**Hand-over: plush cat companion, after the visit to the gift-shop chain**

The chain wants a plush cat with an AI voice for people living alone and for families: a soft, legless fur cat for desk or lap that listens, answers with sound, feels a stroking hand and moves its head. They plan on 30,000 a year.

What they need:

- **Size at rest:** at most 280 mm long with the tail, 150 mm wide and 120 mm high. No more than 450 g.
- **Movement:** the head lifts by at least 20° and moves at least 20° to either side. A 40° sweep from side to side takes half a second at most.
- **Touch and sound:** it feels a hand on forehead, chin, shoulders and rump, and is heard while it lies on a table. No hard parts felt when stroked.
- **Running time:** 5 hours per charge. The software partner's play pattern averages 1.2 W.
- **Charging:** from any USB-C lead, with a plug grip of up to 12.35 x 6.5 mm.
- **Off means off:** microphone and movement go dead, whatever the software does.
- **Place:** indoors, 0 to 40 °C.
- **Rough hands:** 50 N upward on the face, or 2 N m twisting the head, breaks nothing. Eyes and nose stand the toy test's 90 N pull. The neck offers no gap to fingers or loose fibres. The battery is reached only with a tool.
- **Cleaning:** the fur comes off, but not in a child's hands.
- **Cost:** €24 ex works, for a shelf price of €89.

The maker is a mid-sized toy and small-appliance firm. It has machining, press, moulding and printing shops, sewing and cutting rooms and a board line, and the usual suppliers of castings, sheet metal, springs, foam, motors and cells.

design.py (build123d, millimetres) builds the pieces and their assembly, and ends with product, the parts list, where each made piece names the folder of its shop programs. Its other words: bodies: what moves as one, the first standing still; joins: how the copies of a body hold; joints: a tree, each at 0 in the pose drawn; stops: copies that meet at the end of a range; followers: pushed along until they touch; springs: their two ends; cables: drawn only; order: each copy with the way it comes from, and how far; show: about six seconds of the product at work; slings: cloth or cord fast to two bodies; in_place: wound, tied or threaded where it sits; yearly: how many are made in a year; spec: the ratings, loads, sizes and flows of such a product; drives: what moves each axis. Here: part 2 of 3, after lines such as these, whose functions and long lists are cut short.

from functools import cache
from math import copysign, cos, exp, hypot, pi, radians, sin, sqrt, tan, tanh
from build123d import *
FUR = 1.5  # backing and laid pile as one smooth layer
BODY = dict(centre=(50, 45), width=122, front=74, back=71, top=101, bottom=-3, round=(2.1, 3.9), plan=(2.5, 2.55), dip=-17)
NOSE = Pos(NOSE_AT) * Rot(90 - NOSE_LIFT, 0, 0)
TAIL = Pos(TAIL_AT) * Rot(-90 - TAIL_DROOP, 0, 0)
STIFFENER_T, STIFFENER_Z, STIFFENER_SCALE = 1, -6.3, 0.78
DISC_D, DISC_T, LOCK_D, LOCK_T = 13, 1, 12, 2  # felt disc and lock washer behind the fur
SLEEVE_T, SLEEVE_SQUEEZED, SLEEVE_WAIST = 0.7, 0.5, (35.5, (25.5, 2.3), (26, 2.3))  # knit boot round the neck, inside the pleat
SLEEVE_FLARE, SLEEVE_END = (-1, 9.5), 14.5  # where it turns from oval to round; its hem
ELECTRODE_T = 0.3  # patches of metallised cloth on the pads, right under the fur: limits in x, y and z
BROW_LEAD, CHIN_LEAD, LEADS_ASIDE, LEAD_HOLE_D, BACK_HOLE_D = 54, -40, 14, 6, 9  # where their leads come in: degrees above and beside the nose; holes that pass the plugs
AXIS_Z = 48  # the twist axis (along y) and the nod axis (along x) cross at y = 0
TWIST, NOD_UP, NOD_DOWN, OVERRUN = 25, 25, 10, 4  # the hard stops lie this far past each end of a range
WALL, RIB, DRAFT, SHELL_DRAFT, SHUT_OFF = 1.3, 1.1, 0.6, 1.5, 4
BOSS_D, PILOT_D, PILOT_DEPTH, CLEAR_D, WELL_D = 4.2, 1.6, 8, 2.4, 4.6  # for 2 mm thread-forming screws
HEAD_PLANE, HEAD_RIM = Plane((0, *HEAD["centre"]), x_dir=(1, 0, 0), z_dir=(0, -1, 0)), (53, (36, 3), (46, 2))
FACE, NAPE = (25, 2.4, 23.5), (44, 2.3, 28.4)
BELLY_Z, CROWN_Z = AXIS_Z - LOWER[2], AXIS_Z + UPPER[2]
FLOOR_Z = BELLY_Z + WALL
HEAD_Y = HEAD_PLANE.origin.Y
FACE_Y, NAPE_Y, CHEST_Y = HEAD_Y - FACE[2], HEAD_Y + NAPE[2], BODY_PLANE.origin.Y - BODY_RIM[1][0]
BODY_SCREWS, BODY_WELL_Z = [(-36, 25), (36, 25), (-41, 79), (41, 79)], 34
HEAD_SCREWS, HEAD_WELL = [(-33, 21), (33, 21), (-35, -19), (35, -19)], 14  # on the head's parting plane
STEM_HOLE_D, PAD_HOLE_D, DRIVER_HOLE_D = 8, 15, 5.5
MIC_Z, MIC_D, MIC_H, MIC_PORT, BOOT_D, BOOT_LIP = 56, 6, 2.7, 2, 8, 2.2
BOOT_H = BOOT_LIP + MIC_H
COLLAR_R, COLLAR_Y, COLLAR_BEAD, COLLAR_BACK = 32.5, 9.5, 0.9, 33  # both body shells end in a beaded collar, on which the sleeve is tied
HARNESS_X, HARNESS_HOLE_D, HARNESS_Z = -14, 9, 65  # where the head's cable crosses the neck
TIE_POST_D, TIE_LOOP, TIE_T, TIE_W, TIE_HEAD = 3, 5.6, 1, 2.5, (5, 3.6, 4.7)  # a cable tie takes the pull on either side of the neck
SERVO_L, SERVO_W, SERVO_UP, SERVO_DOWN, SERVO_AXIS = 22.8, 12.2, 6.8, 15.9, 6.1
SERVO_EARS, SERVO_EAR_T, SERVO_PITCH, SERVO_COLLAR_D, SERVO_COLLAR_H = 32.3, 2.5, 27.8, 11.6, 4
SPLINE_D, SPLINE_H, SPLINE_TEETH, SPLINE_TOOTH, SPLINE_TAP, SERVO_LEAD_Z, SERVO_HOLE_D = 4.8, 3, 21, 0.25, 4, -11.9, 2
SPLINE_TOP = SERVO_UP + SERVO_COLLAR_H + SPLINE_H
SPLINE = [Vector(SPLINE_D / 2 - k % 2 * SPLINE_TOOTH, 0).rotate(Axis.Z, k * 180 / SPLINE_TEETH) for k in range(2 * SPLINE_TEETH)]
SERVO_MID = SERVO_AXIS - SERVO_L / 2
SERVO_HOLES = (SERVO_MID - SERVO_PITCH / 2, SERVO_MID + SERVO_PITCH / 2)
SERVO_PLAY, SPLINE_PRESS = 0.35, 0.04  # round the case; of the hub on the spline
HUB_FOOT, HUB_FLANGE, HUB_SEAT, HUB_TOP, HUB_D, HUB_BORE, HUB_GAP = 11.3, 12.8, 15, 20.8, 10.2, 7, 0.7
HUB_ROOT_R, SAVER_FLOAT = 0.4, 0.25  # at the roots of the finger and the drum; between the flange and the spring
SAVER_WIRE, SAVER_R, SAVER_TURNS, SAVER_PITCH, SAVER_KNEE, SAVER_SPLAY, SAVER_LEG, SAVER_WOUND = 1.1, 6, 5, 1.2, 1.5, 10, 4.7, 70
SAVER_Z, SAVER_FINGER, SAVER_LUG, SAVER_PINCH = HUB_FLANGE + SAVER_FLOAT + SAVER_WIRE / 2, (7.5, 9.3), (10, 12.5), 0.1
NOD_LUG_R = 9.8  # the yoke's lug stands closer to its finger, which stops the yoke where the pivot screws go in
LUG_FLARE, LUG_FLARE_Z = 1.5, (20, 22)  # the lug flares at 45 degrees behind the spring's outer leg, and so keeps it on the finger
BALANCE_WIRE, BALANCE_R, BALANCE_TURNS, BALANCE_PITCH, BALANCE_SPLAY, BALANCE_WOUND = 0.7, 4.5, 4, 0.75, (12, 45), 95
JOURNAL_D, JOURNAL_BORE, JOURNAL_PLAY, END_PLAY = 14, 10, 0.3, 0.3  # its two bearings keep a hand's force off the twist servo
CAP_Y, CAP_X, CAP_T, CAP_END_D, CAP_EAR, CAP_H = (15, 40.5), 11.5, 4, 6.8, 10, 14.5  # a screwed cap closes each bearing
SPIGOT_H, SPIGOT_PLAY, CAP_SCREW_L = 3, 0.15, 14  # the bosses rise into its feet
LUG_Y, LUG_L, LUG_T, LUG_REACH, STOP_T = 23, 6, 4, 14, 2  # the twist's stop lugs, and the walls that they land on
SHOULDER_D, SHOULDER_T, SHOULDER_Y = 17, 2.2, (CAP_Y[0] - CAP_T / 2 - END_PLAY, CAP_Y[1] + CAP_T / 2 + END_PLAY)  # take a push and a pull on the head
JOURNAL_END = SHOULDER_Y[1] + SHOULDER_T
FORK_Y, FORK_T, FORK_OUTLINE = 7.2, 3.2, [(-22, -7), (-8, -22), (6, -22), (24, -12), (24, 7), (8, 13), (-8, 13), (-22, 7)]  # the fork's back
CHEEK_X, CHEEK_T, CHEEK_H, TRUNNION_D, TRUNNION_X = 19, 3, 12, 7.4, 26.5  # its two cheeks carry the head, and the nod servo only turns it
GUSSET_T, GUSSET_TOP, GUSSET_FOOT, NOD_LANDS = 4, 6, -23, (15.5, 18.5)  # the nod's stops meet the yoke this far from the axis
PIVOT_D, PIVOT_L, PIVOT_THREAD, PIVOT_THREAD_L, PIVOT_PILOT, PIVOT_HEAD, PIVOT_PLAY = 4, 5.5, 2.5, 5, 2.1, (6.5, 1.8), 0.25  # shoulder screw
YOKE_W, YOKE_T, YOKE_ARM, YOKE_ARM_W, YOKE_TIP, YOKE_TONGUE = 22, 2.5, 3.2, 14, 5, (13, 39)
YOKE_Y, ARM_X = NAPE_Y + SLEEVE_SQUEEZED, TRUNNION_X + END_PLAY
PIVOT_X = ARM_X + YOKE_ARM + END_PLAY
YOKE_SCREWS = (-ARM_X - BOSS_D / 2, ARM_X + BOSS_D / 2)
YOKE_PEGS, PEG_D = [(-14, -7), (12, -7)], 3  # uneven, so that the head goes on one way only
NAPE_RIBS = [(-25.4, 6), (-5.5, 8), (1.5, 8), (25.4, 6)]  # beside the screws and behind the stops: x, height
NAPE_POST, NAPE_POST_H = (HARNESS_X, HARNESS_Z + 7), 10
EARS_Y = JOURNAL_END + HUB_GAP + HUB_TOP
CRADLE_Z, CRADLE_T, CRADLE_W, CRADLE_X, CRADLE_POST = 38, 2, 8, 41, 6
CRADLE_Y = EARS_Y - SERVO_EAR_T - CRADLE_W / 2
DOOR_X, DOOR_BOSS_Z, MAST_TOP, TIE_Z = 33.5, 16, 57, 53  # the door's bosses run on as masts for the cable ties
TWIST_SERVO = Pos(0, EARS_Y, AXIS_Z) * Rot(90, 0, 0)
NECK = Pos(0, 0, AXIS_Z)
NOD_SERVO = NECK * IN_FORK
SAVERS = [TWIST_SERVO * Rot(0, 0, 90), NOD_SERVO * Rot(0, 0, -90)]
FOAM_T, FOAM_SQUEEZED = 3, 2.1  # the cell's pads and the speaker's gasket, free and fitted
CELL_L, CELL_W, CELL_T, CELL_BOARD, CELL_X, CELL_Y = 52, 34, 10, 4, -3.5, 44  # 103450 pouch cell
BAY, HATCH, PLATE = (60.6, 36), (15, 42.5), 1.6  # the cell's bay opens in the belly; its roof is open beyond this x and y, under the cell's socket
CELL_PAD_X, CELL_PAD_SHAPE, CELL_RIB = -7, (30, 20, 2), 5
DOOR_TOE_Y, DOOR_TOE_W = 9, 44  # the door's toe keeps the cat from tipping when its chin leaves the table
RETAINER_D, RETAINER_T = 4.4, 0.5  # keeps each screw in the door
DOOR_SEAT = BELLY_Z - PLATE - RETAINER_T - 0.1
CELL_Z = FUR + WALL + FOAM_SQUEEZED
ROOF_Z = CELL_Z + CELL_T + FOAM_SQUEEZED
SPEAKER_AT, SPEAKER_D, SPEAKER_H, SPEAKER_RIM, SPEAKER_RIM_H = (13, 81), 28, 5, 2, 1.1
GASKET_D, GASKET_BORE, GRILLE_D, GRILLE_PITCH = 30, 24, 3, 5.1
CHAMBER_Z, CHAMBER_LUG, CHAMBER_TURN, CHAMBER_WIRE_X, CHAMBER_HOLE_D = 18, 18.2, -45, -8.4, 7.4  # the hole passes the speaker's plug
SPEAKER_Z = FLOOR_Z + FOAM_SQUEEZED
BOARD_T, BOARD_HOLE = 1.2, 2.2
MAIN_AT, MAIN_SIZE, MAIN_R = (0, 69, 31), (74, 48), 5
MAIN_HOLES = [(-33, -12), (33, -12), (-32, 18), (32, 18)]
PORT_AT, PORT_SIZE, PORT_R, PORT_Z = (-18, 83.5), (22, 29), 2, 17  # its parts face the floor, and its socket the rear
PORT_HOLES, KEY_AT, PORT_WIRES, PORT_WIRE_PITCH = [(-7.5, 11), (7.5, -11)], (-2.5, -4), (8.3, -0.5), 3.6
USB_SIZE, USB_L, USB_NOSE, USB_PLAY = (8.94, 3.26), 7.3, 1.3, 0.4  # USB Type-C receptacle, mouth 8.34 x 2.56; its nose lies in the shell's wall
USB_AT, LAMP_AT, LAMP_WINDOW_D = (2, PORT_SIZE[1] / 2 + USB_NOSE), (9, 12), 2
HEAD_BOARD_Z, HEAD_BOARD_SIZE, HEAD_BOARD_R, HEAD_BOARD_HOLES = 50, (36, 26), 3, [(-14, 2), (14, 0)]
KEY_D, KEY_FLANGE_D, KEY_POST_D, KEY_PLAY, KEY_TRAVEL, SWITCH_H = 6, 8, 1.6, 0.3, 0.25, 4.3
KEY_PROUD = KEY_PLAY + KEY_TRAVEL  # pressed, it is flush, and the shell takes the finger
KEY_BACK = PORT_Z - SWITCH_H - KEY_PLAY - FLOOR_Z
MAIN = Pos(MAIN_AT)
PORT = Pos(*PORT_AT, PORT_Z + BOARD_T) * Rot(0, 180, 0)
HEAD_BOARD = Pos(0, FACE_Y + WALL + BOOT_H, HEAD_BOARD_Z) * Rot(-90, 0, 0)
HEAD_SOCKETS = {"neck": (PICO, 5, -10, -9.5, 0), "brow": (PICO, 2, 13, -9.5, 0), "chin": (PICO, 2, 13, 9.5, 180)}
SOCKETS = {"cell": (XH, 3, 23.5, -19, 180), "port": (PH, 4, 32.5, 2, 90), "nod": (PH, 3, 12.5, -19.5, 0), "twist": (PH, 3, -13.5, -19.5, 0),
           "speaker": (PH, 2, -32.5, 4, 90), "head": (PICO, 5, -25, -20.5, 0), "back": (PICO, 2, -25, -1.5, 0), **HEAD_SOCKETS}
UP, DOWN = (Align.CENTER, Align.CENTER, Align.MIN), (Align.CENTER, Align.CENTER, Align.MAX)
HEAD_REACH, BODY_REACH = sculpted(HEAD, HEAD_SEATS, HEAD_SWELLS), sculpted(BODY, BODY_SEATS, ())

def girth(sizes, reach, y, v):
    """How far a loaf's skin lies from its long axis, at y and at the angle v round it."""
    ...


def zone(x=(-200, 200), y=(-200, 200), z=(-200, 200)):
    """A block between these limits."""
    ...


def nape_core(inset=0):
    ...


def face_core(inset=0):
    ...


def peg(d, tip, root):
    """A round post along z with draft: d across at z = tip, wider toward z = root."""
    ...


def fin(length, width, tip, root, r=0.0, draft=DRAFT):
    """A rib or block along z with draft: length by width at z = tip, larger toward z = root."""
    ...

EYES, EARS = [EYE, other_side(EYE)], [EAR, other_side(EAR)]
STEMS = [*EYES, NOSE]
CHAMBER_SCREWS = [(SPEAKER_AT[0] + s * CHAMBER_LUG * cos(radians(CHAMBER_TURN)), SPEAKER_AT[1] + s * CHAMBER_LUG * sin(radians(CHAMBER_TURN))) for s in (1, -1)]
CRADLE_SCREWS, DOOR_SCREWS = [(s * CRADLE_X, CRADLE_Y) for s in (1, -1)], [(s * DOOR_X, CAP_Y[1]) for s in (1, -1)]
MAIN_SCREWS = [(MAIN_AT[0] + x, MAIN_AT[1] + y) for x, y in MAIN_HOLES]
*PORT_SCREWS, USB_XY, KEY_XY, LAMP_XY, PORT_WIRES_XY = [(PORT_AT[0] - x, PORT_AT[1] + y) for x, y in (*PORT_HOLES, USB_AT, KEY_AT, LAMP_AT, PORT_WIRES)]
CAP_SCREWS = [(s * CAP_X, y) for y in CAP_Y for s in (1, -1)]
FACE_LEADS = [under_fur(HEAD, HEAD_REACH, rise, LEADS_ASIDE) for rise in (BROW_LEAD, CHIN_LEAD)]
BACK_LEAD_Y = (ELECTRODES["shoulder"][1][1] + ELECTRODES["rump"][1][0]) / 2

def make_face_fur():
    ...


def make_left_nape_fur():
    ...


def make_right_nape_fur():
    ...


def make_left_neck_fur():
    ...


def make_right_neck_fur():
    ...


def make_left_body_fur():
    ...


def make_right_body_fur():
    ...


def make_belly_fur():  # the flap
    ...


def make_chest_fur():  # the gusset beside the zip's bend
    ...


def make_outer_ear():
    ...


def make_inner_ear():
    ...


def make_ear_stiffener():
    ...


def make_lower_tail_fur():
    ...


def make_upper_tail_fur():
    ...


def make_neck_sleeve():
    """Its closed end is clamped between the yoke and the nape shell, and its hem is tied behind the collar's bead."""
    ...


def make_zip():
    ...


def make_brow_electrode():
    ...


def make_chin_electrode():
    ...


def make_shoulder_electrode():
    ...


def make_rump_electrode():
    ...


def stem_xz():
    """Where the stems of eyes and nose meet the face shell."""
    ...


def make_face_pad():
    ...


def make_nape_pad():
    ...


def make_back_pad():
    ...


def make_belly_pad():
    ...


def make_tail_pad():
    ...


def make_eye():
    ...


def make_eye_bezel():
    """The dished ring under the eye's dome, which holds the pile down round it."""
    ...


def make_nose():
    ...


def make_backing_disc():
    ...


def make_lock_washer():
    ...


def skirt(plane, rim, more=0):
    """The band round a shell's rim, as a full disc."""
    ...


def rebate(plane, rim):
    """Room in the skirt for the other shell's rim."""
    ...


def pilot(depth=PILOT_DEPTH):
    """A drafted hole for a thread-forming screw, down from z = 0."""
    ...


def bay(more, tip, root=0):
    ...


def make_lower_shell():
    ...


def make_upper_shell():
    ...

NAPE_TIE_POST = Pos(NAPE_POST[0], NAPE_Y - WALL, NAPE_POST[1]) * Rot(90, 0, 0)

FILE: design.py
def make_nape_shell():
    with BuildPart() as bosses:
        with Locations(HEAD_PLANE), Locations(*HEAD_SCREWS):
            add(peg(BOSS_D, -HEAD_WELL, -NAPE[0]))
        for x, high in NAPE_RIBS:
            with Locations(HEAD_PLANE), Locations((x, 0)):
                add(fin(RIB, 2 * HEAD_RIM[0], WALL + high - NAPE[2], -NAPE[0]))
        with Locations(NAPE_TIE_POST):
            add(peg(TIE_POST_D, NAPE_POST_H, -WALL))
    with BuildPart() as shell:
        add(nape_core())
        add(nape_core(WALL) - bosses.part, mode=Mode.SUBTRACT)
        with Locations(HEAD_PLANE.offset(-HEAD_WELL)), Locations(*HEAD_SCREWS):
            add(pilot(), mode=Mode.SUBTRACT)
        with BuildSketch(Plane.XZ.offset(-NAPE_Y)):
            with Locations(*[(x, AXIS_Z) for x in YOKE_SCREWS]):
                Circle(CLEAR_D / 2)
            with Locations(*[(x, AXIS_Z + z) for x, z in YOKE_PEGS]):
                Circle(PEG_D / 2 + 0.15)
            with Locations((HARNESS_X, HARNESS_Z)):
                Circle(HARNESS_HOLE_D / 2)
        extrude(amount=WALL, mode=Mode.SUBTRACT)
    return shell.part


MIC = Pos(0, FACE_Y + WALL, MIC_Z) * Rot(90, 0, 0)


def make_face_shell():
    with BuildPart() as duct:
        with Locations(MIC):
            add(peg(BOOT_D + 2 * RIB, 0.5 - BOOT_H, 1))
            add(peg(BOOT_D - 0.4, 1, -BOOT_H), mode=Mode.SUBTRACT)
        with Locations(HEAD_BOARD), Locations(*HEAD_BOARD_HOLES):
            add(peg(BOSS_D, 0, -BOOT_H - 1))
    with BuildPart() as shell:
        add(face_core())
        add(skirt(HEAD_PLANE, HEAD_RIM))
        add(rebate(HEAD_PLANE, HEAD_RIM), mode=Mode.SUBTRACT)
        add(face_core(WALL) - duct.part, mode=Mode.SUBTRACT)
        for spot in HEAD_SCREWS:
            well = HEAD_PLANE.location * Pos(spot) * peg(WELL_D + 2 * RIB, -HEAD_WELL, FACE[0])
            add((well & face_core(WALL / 2)) + (well & zone(y=(HEAD_Y, 0))))
        with Locations(HEAD_PLANE), Locations(*HEAD_SCREWS):
            add(peg(WELL_D, PLATE - HEAD_WELL, FACE[0]), mode=Mode.SUBTRACT)
            Cylinder(CLEAR_D / 2, NAPE[2], align=DOWN, mode=Mode.SUBTRACT)
        with BuildSketch(Plane.XZ.offset(-FACE_Y)):
            with Locations(*stem_xz()[:2]):
                Circle(STEM_HOLE_D / 2)
            with Locations((0, MIC_Z)):
                Circle(MIC_PORT / 2)
        extrude(amount=-3 * WALL, mode=Mode.SUBTRACT)
        with BuildSketch(Plane.XZ.offset(-FACE_Y)), Locations(*[(p.X, p.Z) for p in FACE_LEADS]):
            Circle(LEAD_HOLE_D / 2)
        extrude(amount=3 - FACE[2], mode=Mode.SUBTRACT)
        with Locations(HEAD_BOARD), Locations(*HEAD_BOARD_HOLES):
            add(pilot(BOOT_H + 0.5), mode=Mode.SUBTRACT)
    return shell.part


# ---------------------------------------------------------------- neck, about the crossing of its axes
ON_NOD_AXIS = Plane((0, 0, 0), x_dir=(0, 0, 1), z_dir=(1, 0, 0))
ON_TWIST_AXIS = Plane((0, 0, 0), x_dir=(1, 0, 0), z_dir=(0, 1, 0))
PIVOTS = [Rot(0, s * 90, 0) for s in (1, -1)]


def on_yoke(nod, height):
    """y and z of a point on the yoke's inner face, at that nod."""
    return Vector(YOKE_Y + YOKE_T, height).rotate(Axis.Z, -nod)


UP_LAND, DOWN_LAND = [on_yoke(NOD_UP + OVERRUN, h) for h in NOD_LANDS], [on_yoke(-NOD_DOWN - OVERRUN, -h) for h in NOD_LANDS]


def jaw_rim(reach, z, wider):
    """The gap between the saver spring's legs, from one radius to another, in the servo's frame."""
    splay = radians(SAVER_SPLAY)
    half = [(r, r * tan(splay) + (SAVER_KNEE - SAVER_WIRE / 2 + SAVER_PINCH) / cos(splay) + wider) for r in reach]
    return Wire.make_polygon([(x, y, z) for x, y in (*half, *[(x, -y) for x, y in half[::-1]])])


def jaw(reach, root, tip, draft=0):
    """A finger or arm that fills that gap."""
    grow = abs(tip - root) * tan(radians(draft)) / 2
    return Solid.make_loft([jaw_rim((reach[0] - more, reach[1] + more), z, more) for z, more in ((root, grow), (tip, -grow))], ruled=True)


def saver_lug(reach):
    """The driven link's lug, with the flare that holds the spring on its drum."""
    start, end = LUG_FLARE_Z
    return Solid.make_loft([jaw_rim(reach, z, wider) for z, wider in ((HUB_FOOT, 0), (start, 0), (start + LUG_FLARE, LUG_FLARE), (end, LUG_FLARE))], ruled=True)


def make_saver_hub():
    """It sits on the servo's spline; its drum carries the spring, and its finger stands between the spring's legs. The flange runs out to the finger at its full width."""
    r = SAVER_R + SAVER_WIRE / 2
    with BuildPart() as hub:
        with BuildSketch(Plane.XY.offset(HUB_FOOT)):
            Circle(r)
            Rectangle(SAVER_LUG[1], 2 * r, align=(Align.MIN, Align.CENTER))
        extrude(amount=HUB_FLANGE - HUB_FOOT)
        add([peg(HUB_D, HUB_TOP, HUB_FLANGE), jaw((SAVER_FINGER[0], SAVER_LUG[0]), HUB_FLANGE - 0.5, HUB_TOP, DRAFT)])
        fillet(hub.edges().filter_by_position(Axis.X, r, SAVER_FINGER[0] + HUB_ROOT_R).filter_by_position(Axis.Z, HUB_FLANGE + 1, HUB_TOP - 1), HUB_ROOT_R)
        flange = hub.faces().filter_by(Plane.XY).group_by(Axis.Z)[1][0]
        fillet([edge for root in flange.inner_wires() for edge in root.edges()], HUB_ROOT_R)
        add(peg(2 * SAVER_FINGER[1], HUB_TOP, HUB_FOOT), mode=Mode.INTERSECT)  # the finger's back is round, and passes under the lug as the saver gives way
        add(peg(HUB_BORE, HUB_SEAT, HUB_TOP), mode=Mode.SUBTRACT)
        with BuildSketch(Plane.XY.offset(SPLINE_TOP)):  # for the servo's 21-tooth 4.8 mm spline
            Polygon(*[p * (1 - SPLINE_PRESS / SPLINE_D) for p in SPLINE], align=None)
        extrude(amount=HUB_FOOT - SPLINE_TOP, mode=Mode.SUBTRACT)
        Hole(CLEAR_D / 2 - 0.1)
    return hub.part


def torsion_path(r, pitch, start, wrap, leg):
    """The wire of a torsion spring about z, which rises from z = 0 at the angle start: first leg, coil and last leg. leg(side) draws a leg as if it left the coil on +x."""
    rise = pitch * wrap / 360
    first, last = (Pos(0, 0, z) * Rot(0, 0, turn) * leg(side) for side, turn, z in ((-1, start, 0), (1, start + wrap, rise)))
    return [first, Rot(0, 0, start) * Edge.make_helix(pitch, rise, r), last]


def torsion_spring(wire, stretches):
    path = Wire([edge for stretch in stretches for edge in stretch.edges()])
    with BuildPart() as spring:
        with BuildSketch(Plane(path @ 0, z_dir=path % 0)):
            Circle(wire / 2)
        sweep(path=path, is_frenet=True)
    return spring.part


def saver_leg(side):
    knee = Edge.make_tangent_arc((SAVER_R, 0), (0, side), (SAVER_R + SAVER_KNEE, side * SAVER_KNEE))
    return Wire([knee, Edge.make_line(knee @ 1, knee @ 1 + (SAVER_LEG, 0))])


def balance_leg(side):
    """It runs down from the coil to the fork's back (side -1) or to the yoke (side 1)."""
    wall, splay = (FORK_Y, BALANCE_SPLAY[0]) if side < 0 else (-YOKE_Y - YOKE_T, BALANCE_SPLAY[1])
    length = (wall - (BALANCE_R + BALANCE_WIRE / 2) * cos(radians(splay))) / sin(radians(splay))
    return Wire([Edge.make_line((BALANCE_R, 0), (BALANCE_R, side * length))])


SAVER_WRAP, BALANCE_WRAP = 360 * SAVER_TURNS + 2 * SAVER_SPLAY, 360 * BALANCE_TURNS + 180 - sum(BALANCE_SPLAY)
SAVER_PATH = torsion_path(SAVER_R, SAVER_PITCH, -SAVER_SPLAY, SAVER_WRAP, saver_leg)
BALANCE_PATH = torsion_path(BALANCE_R, BALANCE_PITCH, BALANCE_SPLAY[0] - 90, BALANCE_WRAP, balance_leg)


def make_saver_spring():
    return torsion_spring(SAVER_WIRE, SAVER_PATH)


def make_balance_spring():
    return torsion_spring(BALANCE_WIRE, BALANCE_PATH)


BALANCE = NECK * ON_NOD_AXIS.location * Pos(0, 0, CHEEK_X + CHEEK_T + BALANCE_WIRE)


def fork_gap(reach=-CHEEK_H):
    """The room between the cheeks, open to the front."""
    return ON_TWIST_AXIS * fin(2 * CHEEK_X, CHEEK_H + 0.1, FORK_Y, reach)


def make_neck_bracket():
    """A fork on a hollow journal. The nod servo goes in from the front, lead and all, and is screwed to the gusset that carries the nod's stops."""
    r, back = JOURNAL_D / 2, FORK_Y + FORK_T
    with BuildPart() as bracket:
        with BuildSketch(Plane.XZ):
            Polygon(*FORK_OUTLINE, align=None)
        extrude(amount=-2 * back)
        with Locations(ON_NOD_AXIS), Locations((0, -FORK_Y - FORK_T / 2)):
            add(fin(100, FORK_T, TRUNNION_X, 0) + fin(100, FORK_T, -TRUNNION_X, 0), mode=Mode.INTERSECT)
        for side in (1, -1):
            with BuildSketch(Plane.YZ.offset(side * CHEEK_X)):
                Circle(CHEEK_H / 2)
                Rectangle(FORK_Y + 1, CHEEK_H, align=(Align.MIN, Align.CENTER))
            extrude(amount=side * CHEEK_T)
        with Locations(*PIVOTS):
            add(peg(TRUNNION_D, TRUNNION_X, CHEEK_X + 1))
        add(fork_gap(), mode=Mode.SUBTRACT)
        with BuildSketch():
            Polygon((0, FORK_Y + 1), (SHOULDER_D / 2, FORK_Y + 1), (SHOULDER_D / 2, SHOULDER_Y[0] - 0.05), (r, SHOULDER_Y[0]), (r, SHOULDER_Y[1]), (SHOULDER_D / 2, SHOULDER_Y[1] + 0.05),
                    (SHOULDER_D / 2, JOURNAL_END - 0.1), (0, JOURNAL_END), align=None)
        revolve(axis=Axis.Y)
        with BuildSketch(Plane.YZ):
            top, foot = SERVO_AXIS + SERVO_PLAY / 2, SERVO_AXIS - SERVO_L - SERVO_PLAY / 2
            Polygon((back - 0.5, GUSSET_FOOT + 1), (back - 0.5, FORK_OUTLINE[5][1]), UP_LAND[1] + Vector(GUSSET_TOP, 0), *UP_LAND[::-1], (UP_LAND[0].X, top), ((SERVO_W + SERVO_PLAY) / 2, top),
                    ((SERVO_W + SERVO_PLAY) / 2, foot), (DOWN_LAND[0].X, foot), *DOWN_LAND, (-BOSS_D, GUSSET_FOOT), (BOSS_D, GUSSET_FOOT), align=None)
            with Locations(*[(0, z) for z in SERVO_HOLES]):
                Circle(PILOT_D / 2, mode=Mode.SUBTRACT)
        extrude(amount=GUSSET_T, dir=(-1, 0, 0))
        with Locations(ON_NOD_AXIS), Locations((0, -LUG_Y)):
            add([fin(LUG_T, LUG_L, s * LUG_REACH, 0) for s in (1, -1)])
        with Locations(NECK.inverse() * SAVERS[0]):  # the twist saver's lug, on an arm of the rear shoulder
            add([jaw((r, SAVER_LUG[1]), EARS_Y - SHOULDER_Y[1] - 0.1, HUB_TOP + HUB_GAP + 0.1), saver_lug(SAVER_LUG)])
        add(ON_TWIST_AXIS * peg(JOURNAL_BORE, back, JOURNAL_END), mode=Mode.SUBTRACT)
        with Locations(*PIVOTS), Locations((0, 0, TRUNNION_X)):
            CounterBoreHole(PIVOT_PILOT / 2, PIVOT_D / 2 + 0.05, TRUNNION_X - PIVOT_X + PIVOT_L, TRUNNION_X - CHEEK_X + 1)
    return bracket.part


def cap_bore(past=CAP_T):
    return Solid.make_cylinder((JOURNAL_D + JOURNAL_PLAY) / 2, 2 * past, ON_TWIST_AXIS.offset(-past))


def cap_sockets(more=0):
    """They take the tops of the shell's bosses, which set the cap and keep its feet from spreading."""
    return [Pos(s * CAP_X, 0) * peg(BOSS_D + SPIGOT_PLAY + more, SPIGOT_H + 0.2 + more, -1) for s in (1, -1)]


def make_bearing_cap():
    """The upper half of a bearing for the journal. Its deep crown stands between the heads of its two screws."""
    with BuildPart() as cap:
        add(fin(2 * CAP_X, CAP_T - 0.2, CAP_EAR, 0))
        add(fin(2 * CAP_X - WELL_D, CAP_T - 0.3, CAP_H, CAP_EAR - 1, 0.5))
        with Locations((-CAP_X, 0), (CAP_X, 0)):
            add(peg(CAP_END_D - 0.2, CAP_EAR, 0))
            add(peg(CLEAR_D, 0, CAP_H), mode=Mode.SUBTRACT)
        add([cap_bore(), *cap_sockets()], mode=Mode.SUBTRACT)
    return cap.part


def pivot_bore(side):
    return Solid.make_cylinder((PIVOT_D + PIVOT_PLAY) / 2, 3 * YOKE_ARM, Plane((side * TRUNNION_X, 0, 0), z_dir=(side, 0, 0)))


def make_head_yoke():
    """A fork on the back of the head, whose arms turn on the two shoulder screws. The nod saver drives it by a lug."""
    inside = YOKE_Y + YOKE_T
    with BuildPart() as yoke:
        with Locations(ON_TWIST_AXIS):
            add(fin(2 * YOKE_SCREWS[1] + BOSS_D + 0.6, YOKE_W, inside, YOKE_Y, 6))
            with Locations((-GUSSET_T / 2, 0)):
                add(fin(*YOKE_TONGUE, inside, YOKE_Y, 3))  # it meets the stops
            with Locations(*[(s * (ARM_X + YOKE_ARM / 2), 0) for s in (1, -1)]):
                add(fin(YOKE_ARM - 0.1, YOKE_ARM_W, YOKE_TIP, inside))
        fillet(yoke.edges().filter_by(Axis.X).group_by(Axis.Y)[-1], YOKE_TIP)
        add(NECK.inverse() * SAVERS[1] * saver_lug((NOD_LUG_R, 0.5 - inside)))
        with Locations(ON_TWIST_AXIS):
            with Locations(*[(x, 0) for x in YOKE_SCREWS]):  # bosses, which bear on the nape shell through the sleeve
                add([peg(BOSS_D - 0.1, YOKE_Y + 7, inside), peg(BOSS_D, NAPE_Y, YOKE_Y)])
                add(Pos(0, 0, NAPE_Y) * Rot(180, 0, 0) * pilot(), mode=Mode.SUBTRACT)
            with Locations(*[(x, -z) for x, z in YOKE_PEGS]):
                add(peg(PEG_D, NAPE_Y - WALL, YOKE_Y))
        add([pivot_bore(1), pivot_bore(-1)], mode=Mode.SUBTRACT)
    return yoke.part


def cradle_pilots(past=0):
    return [Solid.make_cylinder(PILOT_D / 2, CRADLE_POST + past, Plane((x, CRADLE_W / 2 - CRADLE_POST, AXIS_Z - CRADLE_Z), z_dir=(0, 1, 0))) for x in SERVO_HOLES]

def make_servo_cradle():
    """A beam across the body with two posts for the twist servo's ears."""
    high = AXIS_Z - CRADLE_Z
    with BuildPart() as cradle:
        add(fin(2 * CRADLE_X + 6, CRADLE_W, CRADLE_T, 0, 3))
        with Locations(*[(x, CRADLE_W / 2 - CRADLE_POST / 2 - 0.02) for x in SERVO_HOLES]):
            add(fin(BOSS_D, CRADLE_POST - 0.06, high + 3, 0))
        with Locations((0, 0.9 - CRADLE_W / 2)):
            add(fin(2 * CRADLE_X - 8, RIB, high - SERVO_W / 2 - 0.3, CRADLE_T))
        with Locations((-CRADLE_X, 0), (CRADLE_X, 0)):
            Hole(CLEAR_D / 2)
        add(cradle_pilots(1), mode=Mode.SUBTRACT)
    return cradle.part


# ---------------------------------------------------------------- small fittings
def make_cell_door():
    """A tray under the cell's bay. The cat stands on it, and its toe reaches forward under the neck."""
    with BuildPart() as door:
        add(bay(WALL, BELLY_Z, FUR))
        with Locations((0, (DOOR_TOE_Y + CELL_Y) / 2)):
            add(fin(DOOR_TOE_W, CELL_Y - DOOR_TOE_Y, FUR + WALL, FUR, 10))
        with Locations(*DOOR_SCREWS):
            add(peg(WELL_D + 2 * RIB, BELLY_Z, FUR))
        add(bay(0, FUR + WALL, BELLY_Z), mode=Mode.SUBTRACT)
        with Locations(*[(CELL_X + (CELL_L + CELL_RIB) / 2 + 0.6, CELL_Y + s * CELL_W / 5) for s in (1, -1)]):  # ribs at the cell's end
            add(fin(CELL_RIB, WALL, CELL_Z + CELL_T / 2, FUR + WALL))
        with Locations(*DOOR_SCREWS):
            add([peg(WELL_D, DOOR_SEAT, 0), peg(WELL_D, DOOR_SEAT + PLATE, BELLY_Z)], mode=Mode.SUBTRACT)
            Cylinder(CLEAR_D / 2, BELLY_Z, align=UP, mode=Mode.SUBTRACT)
    return door.part


def make_cell_pad():
    with BuildPart() as pad:
        with BuildSketch():
            RectangleRounded(*CELL_PAD_SHAPE)
        extrude(amount=FOAM_T)
    return pad.part


def make_speaker_gasket():
    with BuildPart() as gasket:
        Cylinder(GASKET_D / 2, FOAM_T, align=UP)
        Hole(GASKET_BORE / 2)
    return gasket.part


def make_speaker_cup():
    """It presses the speaker's rim on the gasket. The leads' hole vents it into the body, which is the room behind the cone."""
    mouth = SPEAKER_Z + SPEAKER_RIM_H - CHAMBER_Z
    with BuildPart() as cup:
        with BuildSketch():
            Circle(SPEAKER_D / 2 + 0.4)
            SlotCenterToCenter(2 * CHAMBER_LUG, 6.5, rotation=CHAMBER_TURN)
        extrude(amount=PLATE)
        add(peg(SPEAKER_D - 0.2, mouth, 0))
        add(peg(SPEAKER_D - 3.2, 0, mouth), mode=Mode.SUBTRACT)
        with PolarLocations(CHAMBER_LUG, 2, CHAMBER_TURN):
            Hole(CLEAR_D / 2)
        with Locations((CHAMBER_WIRE_X, 0, PLATE)):
            Hole(CHAMBER_HOLE_D / 2, PLATE)
    return cup.part


def key_hollow():
    """Cored out round the post that pushes the switch."""
    return peg(KEY_D - 2, -KEY_PROUD, KEY_BACK) - peg(KEY_POST_D, KEY_BACK + 1, -WALL)


def make_key_cap():
    with BuildPart() as cap:
        Cylinder(KEY_FLANGE_D / 2, KEY_BACK, align=UP)
        add(peg(KEY_D, -WALL - KEY_PROUD, 0))
        chamfer(cap.edges().sort_by(Axis.Z)[0], 0.4)
        add(key_hollow(), mode=Mode.SUBTRACT)
    return cap.part


def make_microphone_boot():
    with BuildPart() as boot:
        Cylinder(BOOT_D / 2, BOOT_H, align=DOWN)
        Hole(MIC_PORT / 2)
        with Locations((0, 0, -BOOT_LIP)):
            Cylinder(MIC_D / 2 - 0.1, BOOT_H, align=DOWN, mode=Mode.SUBTRACT)
    return boot.part


def bare_board(size, r, holes):
    with BuildPart() as board:
        with BuildSketch():
            RectangleRounded(*size, r)
            with Locations(*holes):
                Circle(BOARD_HOLE / 2, mode=Mode.SUBTRACT)
        extrude(amount=BOARD_T)
    return board.part


def make_main_board():
    return bare_board(MAIN_SIZE, MAIN_R, MAIN_HOLES)


def make_port_board():
    return bare_board(PORT_SIZE, PORT_R, PORT_HOLES)


def make_head_board():
    return bare_board(HEAD_BOARD_SIZE, HEAD_BOARD_R, HEAD_BOARD_HOLES)


# ---------------------------------------------------------------- bought parts, by their outsides
def make_servo_case():
    with BuildPart() as case:
        with Locations((SERVO_MID, 0, -SERVO_DOWN)):
            Box(SERVO_L, SERVO_W, SERVO_UP + SERVO_DOWN, align=UP)
        fillet(case.edges().filter_by(Axis.Z), 0.6)
        with BuildSketch():
            with Locations((SERVO_MID, 0)):
                RectangleRounded(SERVO_EARS, SERVO_W, 1)
            with Locations(*[(x, 0) for x in SERVO_HOLES]):
                Circle(SERVO_HOLE_D / 2, mode=Mode.SUBTRACT)
        extrude(amount=SERVO_EAR_T)
        with Locations((0, 0, SERVO_UP)):
            Cylinder(SERVO_COLLAR_D / 2, SERVO_COLLAR_H, align=UP)
            with Locations((-6.6, 0)):
                Cylinder(2.8, SERVO_COLLAR_H, align=UP)  # cover of the third gear
        with Locations((0, 0, SERVO_UP + SERVO_COLLAR_H)):
            Hole(SPLINE_D / 2 + 0.05, 2)
    return case.part


def make_servo_output():
    with BuildPart() as output:
        with Locations((0, 0, SERVO_UP + SERVO_COLLAR_H - 2)):
            Cylinder(SPLINE_D / 2, 2.3, align=UP)
        with BuildSketch(Plane.XY.offset(SPLINE_TOP)):
            Polygon(*SPLINE, align=None)
        extrude(amount=-SPLINE_H)
        with Locations((0, 0, SPLINE_TOP)):
            Hole(1, SPLINE_TAP)
    return output.part


def make_machine_screw(length):
    with BuildPart() as screw:
        with BuildSketch(Plane.XZ):
            Polygon((0, -length), (0.75, -length), (1, 0.25 - length), (1, 0), (2, 0), (2, 0.7), (1.2, 1.6), (0, 1.6), align=None)
        revolve(axis=Axis.Z)
        with Locations((0, 0, 1.6)), PolarLocations(0, 2, angular_range=180):
            Box(2, 0.45, 0.9, align=DOWN, mode=Mode.SUBTRACT)
    return screw.part


def make_pivot_screw():
    (head_d, head_h), tip = PIVOT_HEAD, -PIVOT_L - PIVOT_THREAD_L
    with BuildPart() as screw:
        with BuildSketch(Plane.XZ):
            Polygon((0, tip), (PIVOT_THREAD / 2 - 0.4, tip), (PIVOT_THREAD / 2, tip + 0.6), (PIVOT_THREAD / 2, -PIVOT_L), (PIVOT_D / 2 - 0.3, -PIVOT_L), (PIVOT_D / 2, 0.3 - PIVOT_L), (PIVOT_D / 2, 0),
                    (head_d / 2, 0), (head_d / 2, head_h / 2), (head_d / 3, head_h), (0, head_h), align=None)
        revolve(axis=Axis.Z)
        with Locations((0, 0, head_h)), PolarLocations(0, 2, angular_range=180):
            Box(3, 0.6, 1.3, align=DOWN, mode=Mode.SUBTRACT)
    return screw.part


def make_screw_retainer():
    with BuildPart() as washer:
        Cylinder(RETAINER_D / 2, RETAINER_T, align=UP)
        Hole(0.97)
    return washer.part


def make_cable_tie(loop):
    r = loop / 2
    with BuildPart() as tie:
        Cylinder(r + TIE_T, TIE_W)
        with Locations((0, -r - TIE_HEAD[1] / 2 - TIE_T / 2)):
            Box(*TIE_HEAD)
        Hole(r)
    return tie.part


def make_screw(length):
    with BuildPart() as screw:
        with BuildSketch(Plane.XZ):
            Polygon((0, -length), (0.2, -length), (1, 1.6 - length), (1, 0), (1.9, 0), (1.9, 0.96), (1.3, 1.66), (0, 1.66), align=None)
        revolve(axis=Axis.Z)
        with Locations((0, 0, 1.66)):
            Box(2, 0.45, 0.9, align=DOWN, mode=Mode.SUBTRACT)
            Box(0.45, 2, 0.9, align=DOWN, mode=Mode.SUBTRACT)
    return screw.part


def make_cell():
    with BuildPart() as cell:
        with Locations((-CELL_BOARD / 2, 0)):
            Box(CELL_L - CELL_BOARD, CELL_W, CELL_T, align=UP)
        fillet(cell.edges().filter_by(Axis.X), 3)
        with Locations((CELL_L / 2 - CELL_BOARD / 2, 0, CELL_T / 2)):
            Box(CELL_BOARD, CELL_W - 1.5, CELL_T - 2)  # the protection board, under tape
    return cell.part


def make_speaker():
    r = SPEAKER_D / 2
    with BuildPart() as speaker:
        with BuildSketch(Plane.XZ):  # rim, basket, magnet, dome and cone
            Polygon((r - SPEAKER_RIM, 0), (r, 0), (r, SPEAKER_RIM_H), (11.7, SPEAKER_RIM_H), (11.4, 3.1), (6.75, 3.1), (6.75, SPEAKER_H), (0, SPEAKER_H),
                    (0, 0.6), (2.5, 0.9), (4.9, 1.8), (9.2, 0.4), (r - SPEAKER_RIM, 0.4), align=None)
        revolve(axis=Axis.Z)
        with Locations((CHAMBER_WIRE_X, 0, 3.1)):
            Box(3.6, 5, 0.7, align=UP)  # solder pads
    return speaker.part


def make_microphone():
    with BuildPart() as capsule:
        Cylinder(MIC_D / 2, MIC_H, align=DOWN)
        fillet(capsule.edges().filter_by(GeomType.CIRCLE), 0.2)
        Cylinder(0.4, 0.3, align=DOWN, mode=Mode.SUBTRACT)
    return capsule.part


def make_usb_socket():
    """It lies on the board, with its mouth at y = 0."""
    mouth = Plane.XZ.shift_origin((0, 0, USB_SIZE[1] / 2))
    with BuildPart() as socket:
        with BuildSketch(mouth):
            SlotOverall(*USB_SIZE)
        extrude(amount=USB_L)
        with BuildSketch(mouth):
            SlotOverall(8.34, 2.56)
            Rectangle(6.7, 0.7, mode=Mode.SUBTRACT)
        extrude(amount=6.2, mode=Mode.SUBTRACT)
    return socket.part


def make_switch_body():
    with BuildPart() as switch:
        Box(6, 6, 3.5, align=UP)
        with GridLocations(4.5, 7.5, 2, 2):
            Box(0.7, 1.5, 0.3, align=UP)
        with Locations((0, 0, 3.5)):
            Hole(1.8, 0.8 + KEY_TRAVEL)
    return switch.part


def make_switch_button():
    with BuildPart() as button:
        with Locations((0, 0, SWITCH_H)):
            Cylinder(1.75, 1.6, align=DOWN)
    return button.part


def make_socket(name):
    (pitch, ends, width, height, _), pins = SOCKETS[name][:2]
    length = pitch * (pins - 1) + ends
    with BuildPart() as socket:
        Box(length, width, height, align=UP)
        with Locations((0, 0, 1.2)):
            Box(length - 1.2, width - 1.2, height, align=UP, mode=Mode.SUBTRACT)
            with Locations((0, -width / 2)):
                Box(1.4, 2, height, align=UP, mode=Mode.SUBTRACT)  # keyway
    return socket.part


def make_plug(name):
    (pitch, ends, width, height, top), pins = SOCKETS[name][:2]
    length = pitch * (pins - 1) + ends
    with BuildPart() as plug:
        with Locations((0, 0, 1.2)):
            Box(length - 1.2, width - 1.2, top - 1.2, align=UP)
            with Locations((0, 0.6 - width / 2)):
                Box(1.2, 1.2, top - 1.2, align=UP)  # key
        with Locations((0, 0, top)):
            Box(length, width - 1.2, top - height - 0.4, align=DOWN)  # grip
    return plug.part


def socket_at(name):
    face = Rot(180, 0, 0) if name == "cell" else Pos(0, 0, BOARD_T)
    return (HEAD_BOARD if name in HEAD_SOCKETS else MAIN) * Pos(*SOCKETS[name][2:4]) * face * Rot(0, 0, SOCKETS[name][4])


# ---------------------------------------------------------------- cables
def pin_at(name, k=None, above=0):
    """Where wire k leaves a plug; without k, the middle of the plug."""
    (pitch, *_, top), pins = SOCKETS[name][:2]
    return tuple((socket_at(name) * Pos(0 if k is None else (k - (pins - 1) / 2) * pitch, 0, top + above)).position)


def cable(d, colour, *stops):
    """stops: (link, point, heading)."""
    return {"d": d, "finish": f"{colour} plastic", "through": [[link, [round(v, 2) for v in at], list(way)] for link, at, way in stops]}


X, Y, Z, NX, NY, NZ = (1, 0, 0), (0, 1, 0), (0, 0, 1), (-1, 0, 0), (0, -1, 0), (0, 0, -1)
TIE_OFFSET = (TIE_LOOP - TIE_POST_D) / 2
TIES = [*[Pos(x, y + TIE_OFFSET, TIE_Z) for x, y in DOOR_SCREWS], NAPE_TIE_POST * Pos(0, -TIE_OFFSET, NAPE_POST_H - 3) * Rot(0, 0, 180)]
TIED = TIE_POST_D / 2 + 1  # wires lie this far from the middle of a mast


def cell_lead(k, y, colour, d):
    """In a loop over the cell, long enough for the cell to hang out of its bay while it is unplugged."""
    end, low, high = CELL_X + CELL_L / 2, CELL_Z + CELL_T / 2, CELL_Z + CELL_T + 4.2
    x, row, top = pin_at("cell", k)
    return cable(d, colour, ("body", (end, CELL_Y + y, low), X), ("body", (end + 5.5, CELL_Y + y, (low + high) / 2), Z), ("body", (end, CELL_Y + y, high), NX),
                 ("body", (HATCH[0] + 1.5, (CELL_Y + y + row) / 2, high - 1), NY), ("body", (x - 3.4, row, top - 4), X), ("body", (x, row, top), Z))


def speaker_lead(k, colour):
    """Under the main board, and up round its right edge."""
    x, y = SPEAKER_AT[0] + CHAMBER_WIRE_X, SPEAKER_AT[1] + (k - 0.5) * 2
    return cable(0.9, colour, ("body", (x, y, SPEAKER_Z + 3.8), Z), ("body", (x, y, CHAMBER_Z + PLATE), Z), ("body", (x - 7, y - 2, 27.5), NX), ("body", (-35, y - 10, 27.5), NX),
                 ("body", (-41.5, y - 11, 33), Z), ("body", (-41.5, y - 10, 42), Z), ("body", (-37, y - 8.5, 47), X), ("body", pin_at("speaker", k), NZ))


def port_lead(k, colour):
    """Under the main board, and up round its left edge."""
    x, y, lane = PORT_WIRES_XY[0], PORT_WIRES_XY[1] + (k - 1.5) * PORT_WIRE_PITCH, pin_at("port", k)[1]
    return cable(1.1, colour, ("body", (x, y, PORT_Z + BOARD_T), Z), ("body", (x + 6, y - 1, 24), X), ("body", (36, lane, 25), X), ("body", (42, lane, 33), Z),
                 ("body", (42, lane, 42), Z), ("body", (37.3, lane, 47.5), NX), ("body", pin_at("port", k), NZ))


def twist_lead(k, colour):
    """In a bow over its servo, well behind the saver."""
    y, off = EARS_Y - SERVO_LEAD_Z, 1.2 * (k - 1)
    return cable(1.1, colour, ("body", (SERVO_AXIS, y + off, AXIS_Z), X), ("body", (SERVO_AXIS + 6, y + off, AXIS_Z + 6), Z), ("body", (0, y - 2 + off, AXIS_Z + 13), NX),
                 ("body", (-17 + off, 60, AXIS_Z + 12), (-0.2, -1, -0.2)), ("body", pin_at("twist", k), NZ))


def nod_lead(k, colour):
    """Up the left mast, through the collar, and in a slack bow down to its servo."""
    off, x = 1.2 * (1 - k), SERVO_EAR_T - SERVO_LEAD_Z
    return cable(1.1, colour, ("body", pin_at("nod", k), Z), ("body", (23, 48 + off, 46), X), ("body", (DOOR_X + off, CAP_Y[1] + TIED, TIE_Z), Z), ("body", (27 + off, 35, HARNESS_Z), (-0.6, -0.8, 0)),
                 ("body", (17 + off, COLLAR_Y + 5, HARNESS_Z + 2), NY), ("neck", (x + 1.2 * (1 - k), 6, HARNESS_Z + 2), NY), ("neck", (x, off, AXIS_Z + 11), NZ), ("neck", (x, off, AXIS_Z + SERVO_AXIS), NZ))


def head_lead(k, colour):
    """Plugged at both ends: up the right mast, in a slack bow through the collar, through the back of the head, and in a loop that lets the face come off."""
    dx, dz = 0.9 * (k % 3 - 1), 0.9 * (k // 3 - 0.5)
    x, z = HARNESS_X + dx, HARNESS_Z + dz
    return cable(0.8, colour, ("body", pin_at("head", k), Z), ("body", (dx - DOOR_X, CAP_Y[1] + TIED + dz, TIE_Z), Z), ("body", (dx - 27, 35, z), (0.6, -0.8, 0)),
                 ("body", (x - 1, COLLAR_Y + 7, z + 3), NY), ("neck", (x - 7, 2, z - 3), NY), ("head", (x, NAPE_Y, z), NY), ("head", (x, TIES[2].position.Y, NAPE_POST[1] - TIED + dz), NY),
                 ("head", (x + 16, -32 + dx, z + 2), X), ("head", (x + 31, -38 + dx, z - 8), NZ), ("head", (x + 16, -42 + dx, z - 14), NX), ("head", pin_at("neck", k), NY))


def face_lead(name, end):
    """Crimped to its electrode, and plugged into the head board."""
    start = pin_at(name, 0)
    return cable(0.9, "blue", ("head", start, Y), ("head", (start[0], HEAD_Y + 1, (start[2] + end.Z) / 2), (0, 0, copysign(1, end.Z - start[2]))), ("head", (end.X, HEAD_Y - 6, end.Z), NY), ("head", tuple(end), NY))


def back_lead(k):
    """Crimped to its electrode, with a loop that lets the upper shell stand beside the lower while it is plugged in."""
    y = BACK_LEAD_Y + (k - 0.5) * (BACK_HOLE_D - 2)
    top = BODY["centre"][1] + girth(BODY, BODY_REACH, y, pi / 2) - FUR - ELECTRODE_T
    return cable(0.9, "blue", ("body", pin_at("back", k), Z), ("body", (-27 + k, 80, 56), Y), ("body", (-12, 92 + k, 64), X), ("body", (2 + k, 78, 70), NY), ("body", (0, y, CROWN_Z - 6), Z), ("body", (0, y, top), Z))


if __name__ == "__main__":
    short_screw, long_screw, spline_screw, pivot_screw = make_screw(6), make_screw(8), make_machine_screw(SPLINE_TAP), make_pivot_screw()
    servo_case, servo_output, saver_hub, saver_spring = make_servo_case(), make_servo_output(), make_saver_hub(), make_saver_spring()
    eye, bezel, disc, lock = make_eye(), make_eye_bezel(), make_backing_disc(), make_lock_washer()
    outer_ear, inner_ear, stiffener = make_outer_ear(), make_inner_ear(), make_ear_stiffener()
    retainer, cell_pad, tie, cap, cap_screw = make_screw_retainer(), make_cell_pad(), make_cable_tie(TIE_LOOP), make_bearing_cap(), make_screw(CAP_SCREW_L)
    servo_socket, head_socket, touch_socket = make_socket("twist"), make_socket("head"), make_socket("back")
    servo_plug, head_plug, touch_plug = make_plug("twist"), make_plug("head"), make_plug("back")
    on_port = PORT * Pos(0, 0, BOARD_T)
    assembly = Compound(children=[
        Pos() * make_lower_shell(),  # Lower shell-1
        Pos() * make_upper_shell(),  # Upper shell-1
        *[Pos(x, y, BODY_WELL_Z + PLATE) * long_screw for x, y in BODY_SCREWS],  # Shell screw
        Pos(*KEY_XY, FLOOR_Z) * make_key_cap(),  # Key cap-1
        PORT * make_port_board(),  # Port board-1
        on_port * Pos(USB_AT) * make_usb_socket(),  # USB-C socket-1
        on_port * Pos(KEY_AT) * make_switch_body(),  # Power switch-1
        on_port * Pos(KEY_AT) * make_switch_button(),  # Power switch button-1
        *[Pos(x, y, PORT_Z + BOARD_T) * short_screw for x, y in PORT_SCREWS],  # Board screw
        Pos(*SPEAKER_AT, FLOOR_Z) * make_speaker_gasket(),  # Speaker gasket-1
        Pos(*SPEAKER_AT, SPEAKER_Z) * make_speaker(),  # Speaker-1
        Pos(*SPEAKER_AT, CHAMBER_Z) * make_speaker_cup(),  # Speaker cup-1
        *[Pos(x, y, CHAMBER_Z + PLATE) * long_screw for x, y in CHAMBER_SCREWS],  # Fitting screw
        *[Pos(CELL_PAD_X, CELL_Y, z) * cell_pad for z in (ROOF_Z - FOAM_T, FUR + WALL)],  # Cell pad
        Pos(CELL_X, CELL_Y, CELL_Z) * make_cell(),  # Cell-1
        Pos() * make_cell_door(),  # Cell door-1
        *[Pos(x, y, DOOR_SEAT) * Rot(180, 0, 0) * long_screw for x, y in DOOR_SCREWS],  # Fitting screw
        *[Pos(x, y, DOOR_SEAT + PLATE) * retainer for x, y in DOOR_SCREWS],  # Screw retainer
        MAIN * make_main_board(),  # Main board-1
        *[Pos(x, y, MAIN_AT[2] + BOARD_T) * short_screw for x, y in MAIN_SCREWS],  # Board screw
        socket_at("cell") * make_socket("cell"),  # Cell socket-1
        socket_at("cell") * make_plug("cell"),  # Cell plug-1
        socket_at("port") * make_socket("port"),  # Port socket-1
        socket_at("port") * make_plug("port"),  # Port plug-1
        *[socket_at(name) * servo_socket for name in ("twist", "nod")],  # Servo socket
        *[socket_at(name) * servo_plug for name in ("twist", "nod")],  # Servo plug
        socket_at("speaker") * make_socket("speaker"),  # Speaker socket-1
        socket_at("speaker") * make_plug("speaker"),  # Speaker plug-1
        *[socket_at(name) * head_socket for name in ("head", "neck")],  # Head socket
        *[socket_at(name) * head_plug for name in ("head", "neck")],  # Head plug
        *[socket_at(name) * touch_socket for name in ("back", "brow", "chin")],  # Touch socket
        *[socket_at(name) * touch_plug for name in ("back", "brow", "chin")],  # Touch plug
        Pos(0, CRADLE_Y, CRADLE_Z) * make_servo_cradle(),  # Servo cradle-1
        *[Pos(x, y, CRADLE_Z + CRADLE_T) * long_screw for x, y in CRADLE_SCREWS],  # Mount screw
        *[at * servo_case for at in (TWIST_SERVO, NOD_SERVO)],  # Servo case
        *[at * servo_output for at in SAVERS],  # Servo output
        *[at * saver_hub for at in SAVERS],  # Saver hub
        *[at * Pos(0, 0, SAVER_Z) * saver_spring for at in SAVERS],  # Saver spring
        *[at * Pos(0, 0, HUB_SEAT) * spline_screw for at in SAVERS],  # Spline screw, thread lock
        *[at * Pos(x, 0) * Rot(180, 0, 0) * long_screw for at in (TWIST_SERVO, NOD_SERVO) for x in SERVO_HOLES],  # Servo screw
        NECK * make_neck_bracket(),  # Neck bracket-1
        *[Pos(0, y, AXIS_Z) * cap for y in CAP_Y],  # Bearing cap
        *[Pos(x, y, AXIS_Z + CAP_EAR) * cap_screw for x, y in CAP_SCREWS],  # Cap screw
        NECK * make_head_yoke(),  # Head yoke-1
        *[NECK * at * Pos(0, 0, PIVOT_X) * pivot_screw for at in PIVOTS],  # Pivot screw
        BALANCE * make_balance_spring(),  # Balance spring-1
        Pos() * make_nape_shell(),  # Nape shell-1
        *[Pos(x, NAPE_Y - WALL, AXIS_Z) * Rot(90, 0, 0) * long_screw for x in YOKE_SCREWS],  # Mount screw
        *[at * tie for at in TIES],  # Cable tie
        Pos() * make_face_shell(),  # Face shell-1
        *[HEAD_PLANE.location * Pos(x, y, PLATE - HEAD_WELL) * long_screw for x, y in HEAD_SCREWS],  # Shell screw
        MIC * make_microphone_boot(),  # Microphone boot-1
        MIC * Pos(0, 0, -BOOT_LIP) * make_microphone(),  # Microphone-1
        HEAD_BOARD * make_head_board(),  # Head board-1
        *[HEAD_BOARD * Pos(x, y, BOARD_T) * short_screw for x, y in HEAD_BOARD_HOLES],  # Board screw
        Pos() * make_face_pad(),  # Face pad-1
        Pos() * make_nape_pad(),  # Nape pad-1
        Pos() * make_back_pad(),  # Back pad-1
        Pos() * make_belly_pad(),  # Belly pad-1
        Pos() * make_neck_sleeve(),  # Neck sleeve-1
        Pos(0, SLEEVE_END - TIE_W / 2, AXIS_Z) * Rot(-90, 0, 0) * make_cable_tie(2 * (COLLAR_R + SLEEVE_SQUEEZED)),  # Sleeve tie-1
        Pos() * make_brow_electrode(),  # Brow electrode-1
        Pos() * make_chin_electrode(),  # Chin electrode-1
        Pos() * make_shoulder_electrode(),  # Shoulder electrode-1
        Pos() * make_rump_electrode(),  # Rump electrode-1
        Pos() * make_face_fur(),  # Face fur-1
        Pos() * make_left_nape_fur(),  # Left nape fur-1
        Pos() * make_right_nape_fur(),  # Right nape fur-1
        Pos() * make_left_neck_fur(),  # Left neck fur-1
        Pos() * make_right_neck_fur(),  # Right neck fur-1
        Pos() * make_left_body_fur(),  # Left body fur-1
        Pos() * make_right_body_fur(),  # Right body fur-1
        Pos() * make_belly_fur(),  # Belly fur-1
        Pos() * make_chest_fur(),  # Chest fur-1
        Pos() * make_zip(),  # Zip-1
        *[at * eye for at in EYES],  # Eye
        *[at * bezel for at in EYES],  # Eye bezel
        NOSE * make_nose(),  # Nose-1
        *[at * Pos(0, 0, -FUR - DISC_T) * disc for at in STEMS],  # Backing disc
        *[at * Pos(0, 0, -FUR - DISC_T - LOCK_T) * lock for at in STEMS],  # Lock washer
        *[at * outer_ear for at in EARS],  # Outer ear
        *[at * inner_ear for at in EARS],  # Inner ear
        *[at * Pos(0, 0, STIFFENER_Z) * stiffener for at in EARS],  # Ear stiffener
        TAIL * make_upper_tail_fur(),  # Upper tail fur-1
        TAIL * make_lower_tail_fur(),  # Lower tail fur-1
        TAIL * make_tail_pad(),  # Tail pad-1
    ])


def made(name, material, finish, **more):
    return {name: {"folder": name.lower().replace(" ", "_"), "material": material, "finish": finish, **more}}


def bought(name, what, material, finish, grams, **more):
    return {name: {"bought": what, "material": material, "finish": finish, "grams": grams, **more}}


def copies(name, *numbers):
    return [f"{name}-{k}" for k in numbers or (1,)]


def put(names, way=None, travel=60):
    return {"put": names if isinstance(names, list) else [names], **({"from": list(way), "travel": travel} if way else {})}


def out_of(at, way=(0, 0, 1)):
    """A direction of that place, in the product's frame."""
    return tuple(round(v, 4) for v in (at * Pos(way)).position - at.position)


SIDES = ("Left", "Right")
GREY, FOAM, CORE = "#6f6c70 fabric", "#8a888b foam", "#e9e4d8 plastic"
SERVO = "hobby servo micro 13 g, metal gears, 0.18 N m, with potentiometer"
SWITCH = "push switch PTS645, 6 mm square, gull wing, 12 V 50 mA, 1.6 N"
FUR_PIECES = ["Face fur", "Left nape fur", "Right nape fur", "Left neck fur", "Right neck fur", "Left body fur", "Right body fur", "Belly fur", "Chest fur", "Outer ear", "Upper tail fur", "Lower tail fur"]
PLUGS = {"Cell": "JST XH 3-pin, 3 A", "Port": "JST PH 4-pin, 2 A", "Servo": "JST PH 3-pin, 2 A", "Speaker": "JST PH 2-pin, 2 A", "Head": "Molex PicoBlade 5-pin, 1 A", "Touch": "Molex PicoBlade 2-pin, 1 A"}
PLUGGED = [("Cell", 1), ("Port", 1), ("Servo", 1), ("Servo", 2), ("Speaker", 1), ("Head", 1), ("Touch", 1)]
HEAD_PLUGGED = [("Head", 2), ("Touch", 2), ("Touch", 3)]
PATCHES = {"Brow electrode": "Face pad", "Chin electrode": "Face pad", "Shoulder electrode": "Back pad", "Rump electrode": "Back pad"}
PIECES = [
    *[made(name, "fabric", GREY) for name in FUR_PIECES],
    made("Inner ear", "fabric", "#222227 fabric"), made("Neck sleeve", "fabric", "#4a484c fabric"),
    made("Ear stiffener", "felt", "grey felt"), made("Backing disc", "felt", "grey felt"),
    *[made(name, "foam", FOAM) for name in ("Face pad", "Nape pad", "Back pad", "Belly pad", "Tail pad")],
    made("Cell pad", "foam", "black foam"), made("Speaker gasket", "foam", "black foam"),
    made("Eye", "acrylic", "#050506 gloss plastic"), made("Eye bezel", "ABS", "#4288c4 gloss plastic"), made("Nose", "ABS", "#e88a98 gloss plastic"),
    *[made(name, "ABS", CORE) for name in ("Lower shell", "Upper shell", "Nape shell", "Face shell", "Servo cradle", "Cell door", "Speaker cup")],
    made("Key cap", "ABS", "#c9c9c9 plastic"), made("Neck bracket", "PA6-GF30", "#3a3a3c plastic"), made("Head yoke", "acetal (POM)", "white plastic"),
    made("Bearing cap", "acetal (POM)", "white plastic"), made("Microphone boot", "silicone", "black silicone"), made("Saver hub", "PA6-GF30", "#3a3a3c plastic"),
    *[made(name, "spring steel", "zinc steel", flexible=True) for name in ("Saver spring", "Balance spring")],
    *[made(name, "fabric", "#b9b4a8 fabric") for name in PATCHES],  # knit plated with copper and nickel
    *[made(name, "FR4", "green") for name in ("Main board", "Port board", "Head board")],
    bought("Servo case", SERVO, "pa6, glass-filled", "black plastic", 12.7),
    bought("Servo output", SERVO, "brass", "brass", 0.7, threads=[{"male": False, "d": 2, "pitch": 0.4, "from": [0, 0, SPLINE_TOP], "to": [0, 0, SPLINE_TOP - SPLINE_TAP]}]),
    bought("Cell", "lithium pouch cell 103450, 3.7 V, 2 Ah, with protection board and thermistor", "cell in aluminium foil", "aluminium", 35),
    bought("Speaker", "mylar-cone loudspeaker, 28 mm, 8 ohm, 0.5 W", "zinc steel", "zinc steel", 5.5),
    bought("Microphone", "electret microphone 6027 with pins, -42 dB", "aluminium", "aluminium", 0.25),
    bought("USB-C socket", "USB-C receptacle, 16 pins, right-angle, with through-hole legs, 5 V 3 A", "stainless steel", "stainless steel", 0.7),
    bought("Power switch", SWITCH, "pa6", "black plastic", 0.25), bought("Power switch button", SWITCH, "pom", "grey plastic", 0.03),
    bought("Lock washer", "safety-eye lock washer, nylon, for a 5 mm stem", "pa6", "white plastic", 0.15),
    bought("Zip", "nylon coil zip, size 3, closed end, 340 long, whose locking slider has no tab and opens with a pin", "fabric", "#5c5a5e fabric", 3.5),

    bought("Cable tie", "cable tie 2.5 x 100, nylon, 80 N", "pa66", "white plastic", 0.15, flexible=True),
    bought("Sleeve tie", "cable tie 2.5 x 250, nylon, 80 N", "pa66", "white plastic", 0.6, flexible=True),
    bought("Screw retainer", "nylon retaining washer for a 2 mm screw", "pa66", "white plastic", 0.01),
    *[bought(f"{name} socket", f"{kind} board header", "pa66", "white plastic", 0.3) for name, kind in PLUGS.items()],
    *[bought(f"{name} plug", f"{kind} crimp plug", "pa66", "#e8dfc0 plastic", 0.2) for name, kind in PLUGS.items()],
    bought("Pivot screw", f"thread-forming shoulder screw {PIVOT_THREAD} x {PIVOT_THREAD_L}, shoulder {PIVOT_D} x {PIVOT_L}, pan head", "mild steel", "zinc steel", 1.1,
           threads=[{"male": True, "d": PIVOT_THREAD, "pitch": -0.9, "from": [0, 0, -PIVOT_L], "to": [0, 0, -PIVOT_L - PIVOT_THREAD_L]}]),
    {"Spline screw, thread lock": {"bought": f"ISO7045 M2x{SPLINE_TAP}"}},
    *[{name: {"bought": "TAPPING 2x8"}} for name in ("Shell screw", "Mount screw", "Servo screw", "Fitting screw")],
    {"Board screw": {"bought": "TAPPING 2x6"}}, {"Cap screw": {"bought": f"TAPPING 2x{CAP_SCREW_L}"}},
]

product = {
    "name": "Plush cat AI companion robot",
    "yearly": 30000,
    "pieces": {name: piece for entry in PIECES for name, piece in entry.items()},
    "bodies": {
        "body": ["Lower shell-1"],
        "neck": ["Neck bracket-1", "Servo output-1", "Saver hub-1", "Saver spring-1", "Spline screw, thread lock-1", "Servo case-2", *copies("Servo screw", 3, 4), *copies("Pivot screw", 1, 2), "Balance spring-1"],
        "head": ["Head yoke-1", "Servo output-2", "Saver hub-2", "Saver spring-2", "Spline screw, thread lock-2", *copies("Mount screw", 3, 4),
                 "Nape shell-1", "Cable tie-3", "Face shell-1", *copies("Shell screw", 5, 6, 7, 8),
                 "Head board-1", *copies("Board screw", 7, 8), *[f"{name} {part}-{k}" for name, k in HEAD_PLUGGED for part in ("socket", "plug")], "Brow electrode-1", "Chin electrode-1",
                 "Microphone boot-1", "Microphone-1", "Face pad-1", "Nape pad-1", "Face fur-1", "Left nape fur-1", "Right nape fur-1", "Nose-1",
                 *[c for name in ("Eye", "Eye bezel", "Outer ear", "Inner ear", "Ear stiffener") for c in copies(name, 1, 2)], *copies("Backing disc", 1, 2, 3), *copies("Lock washer", 1, 2, 3)],
        "key": ["Key cap-1"],
        "button": ["Power switch button-1"],
    },
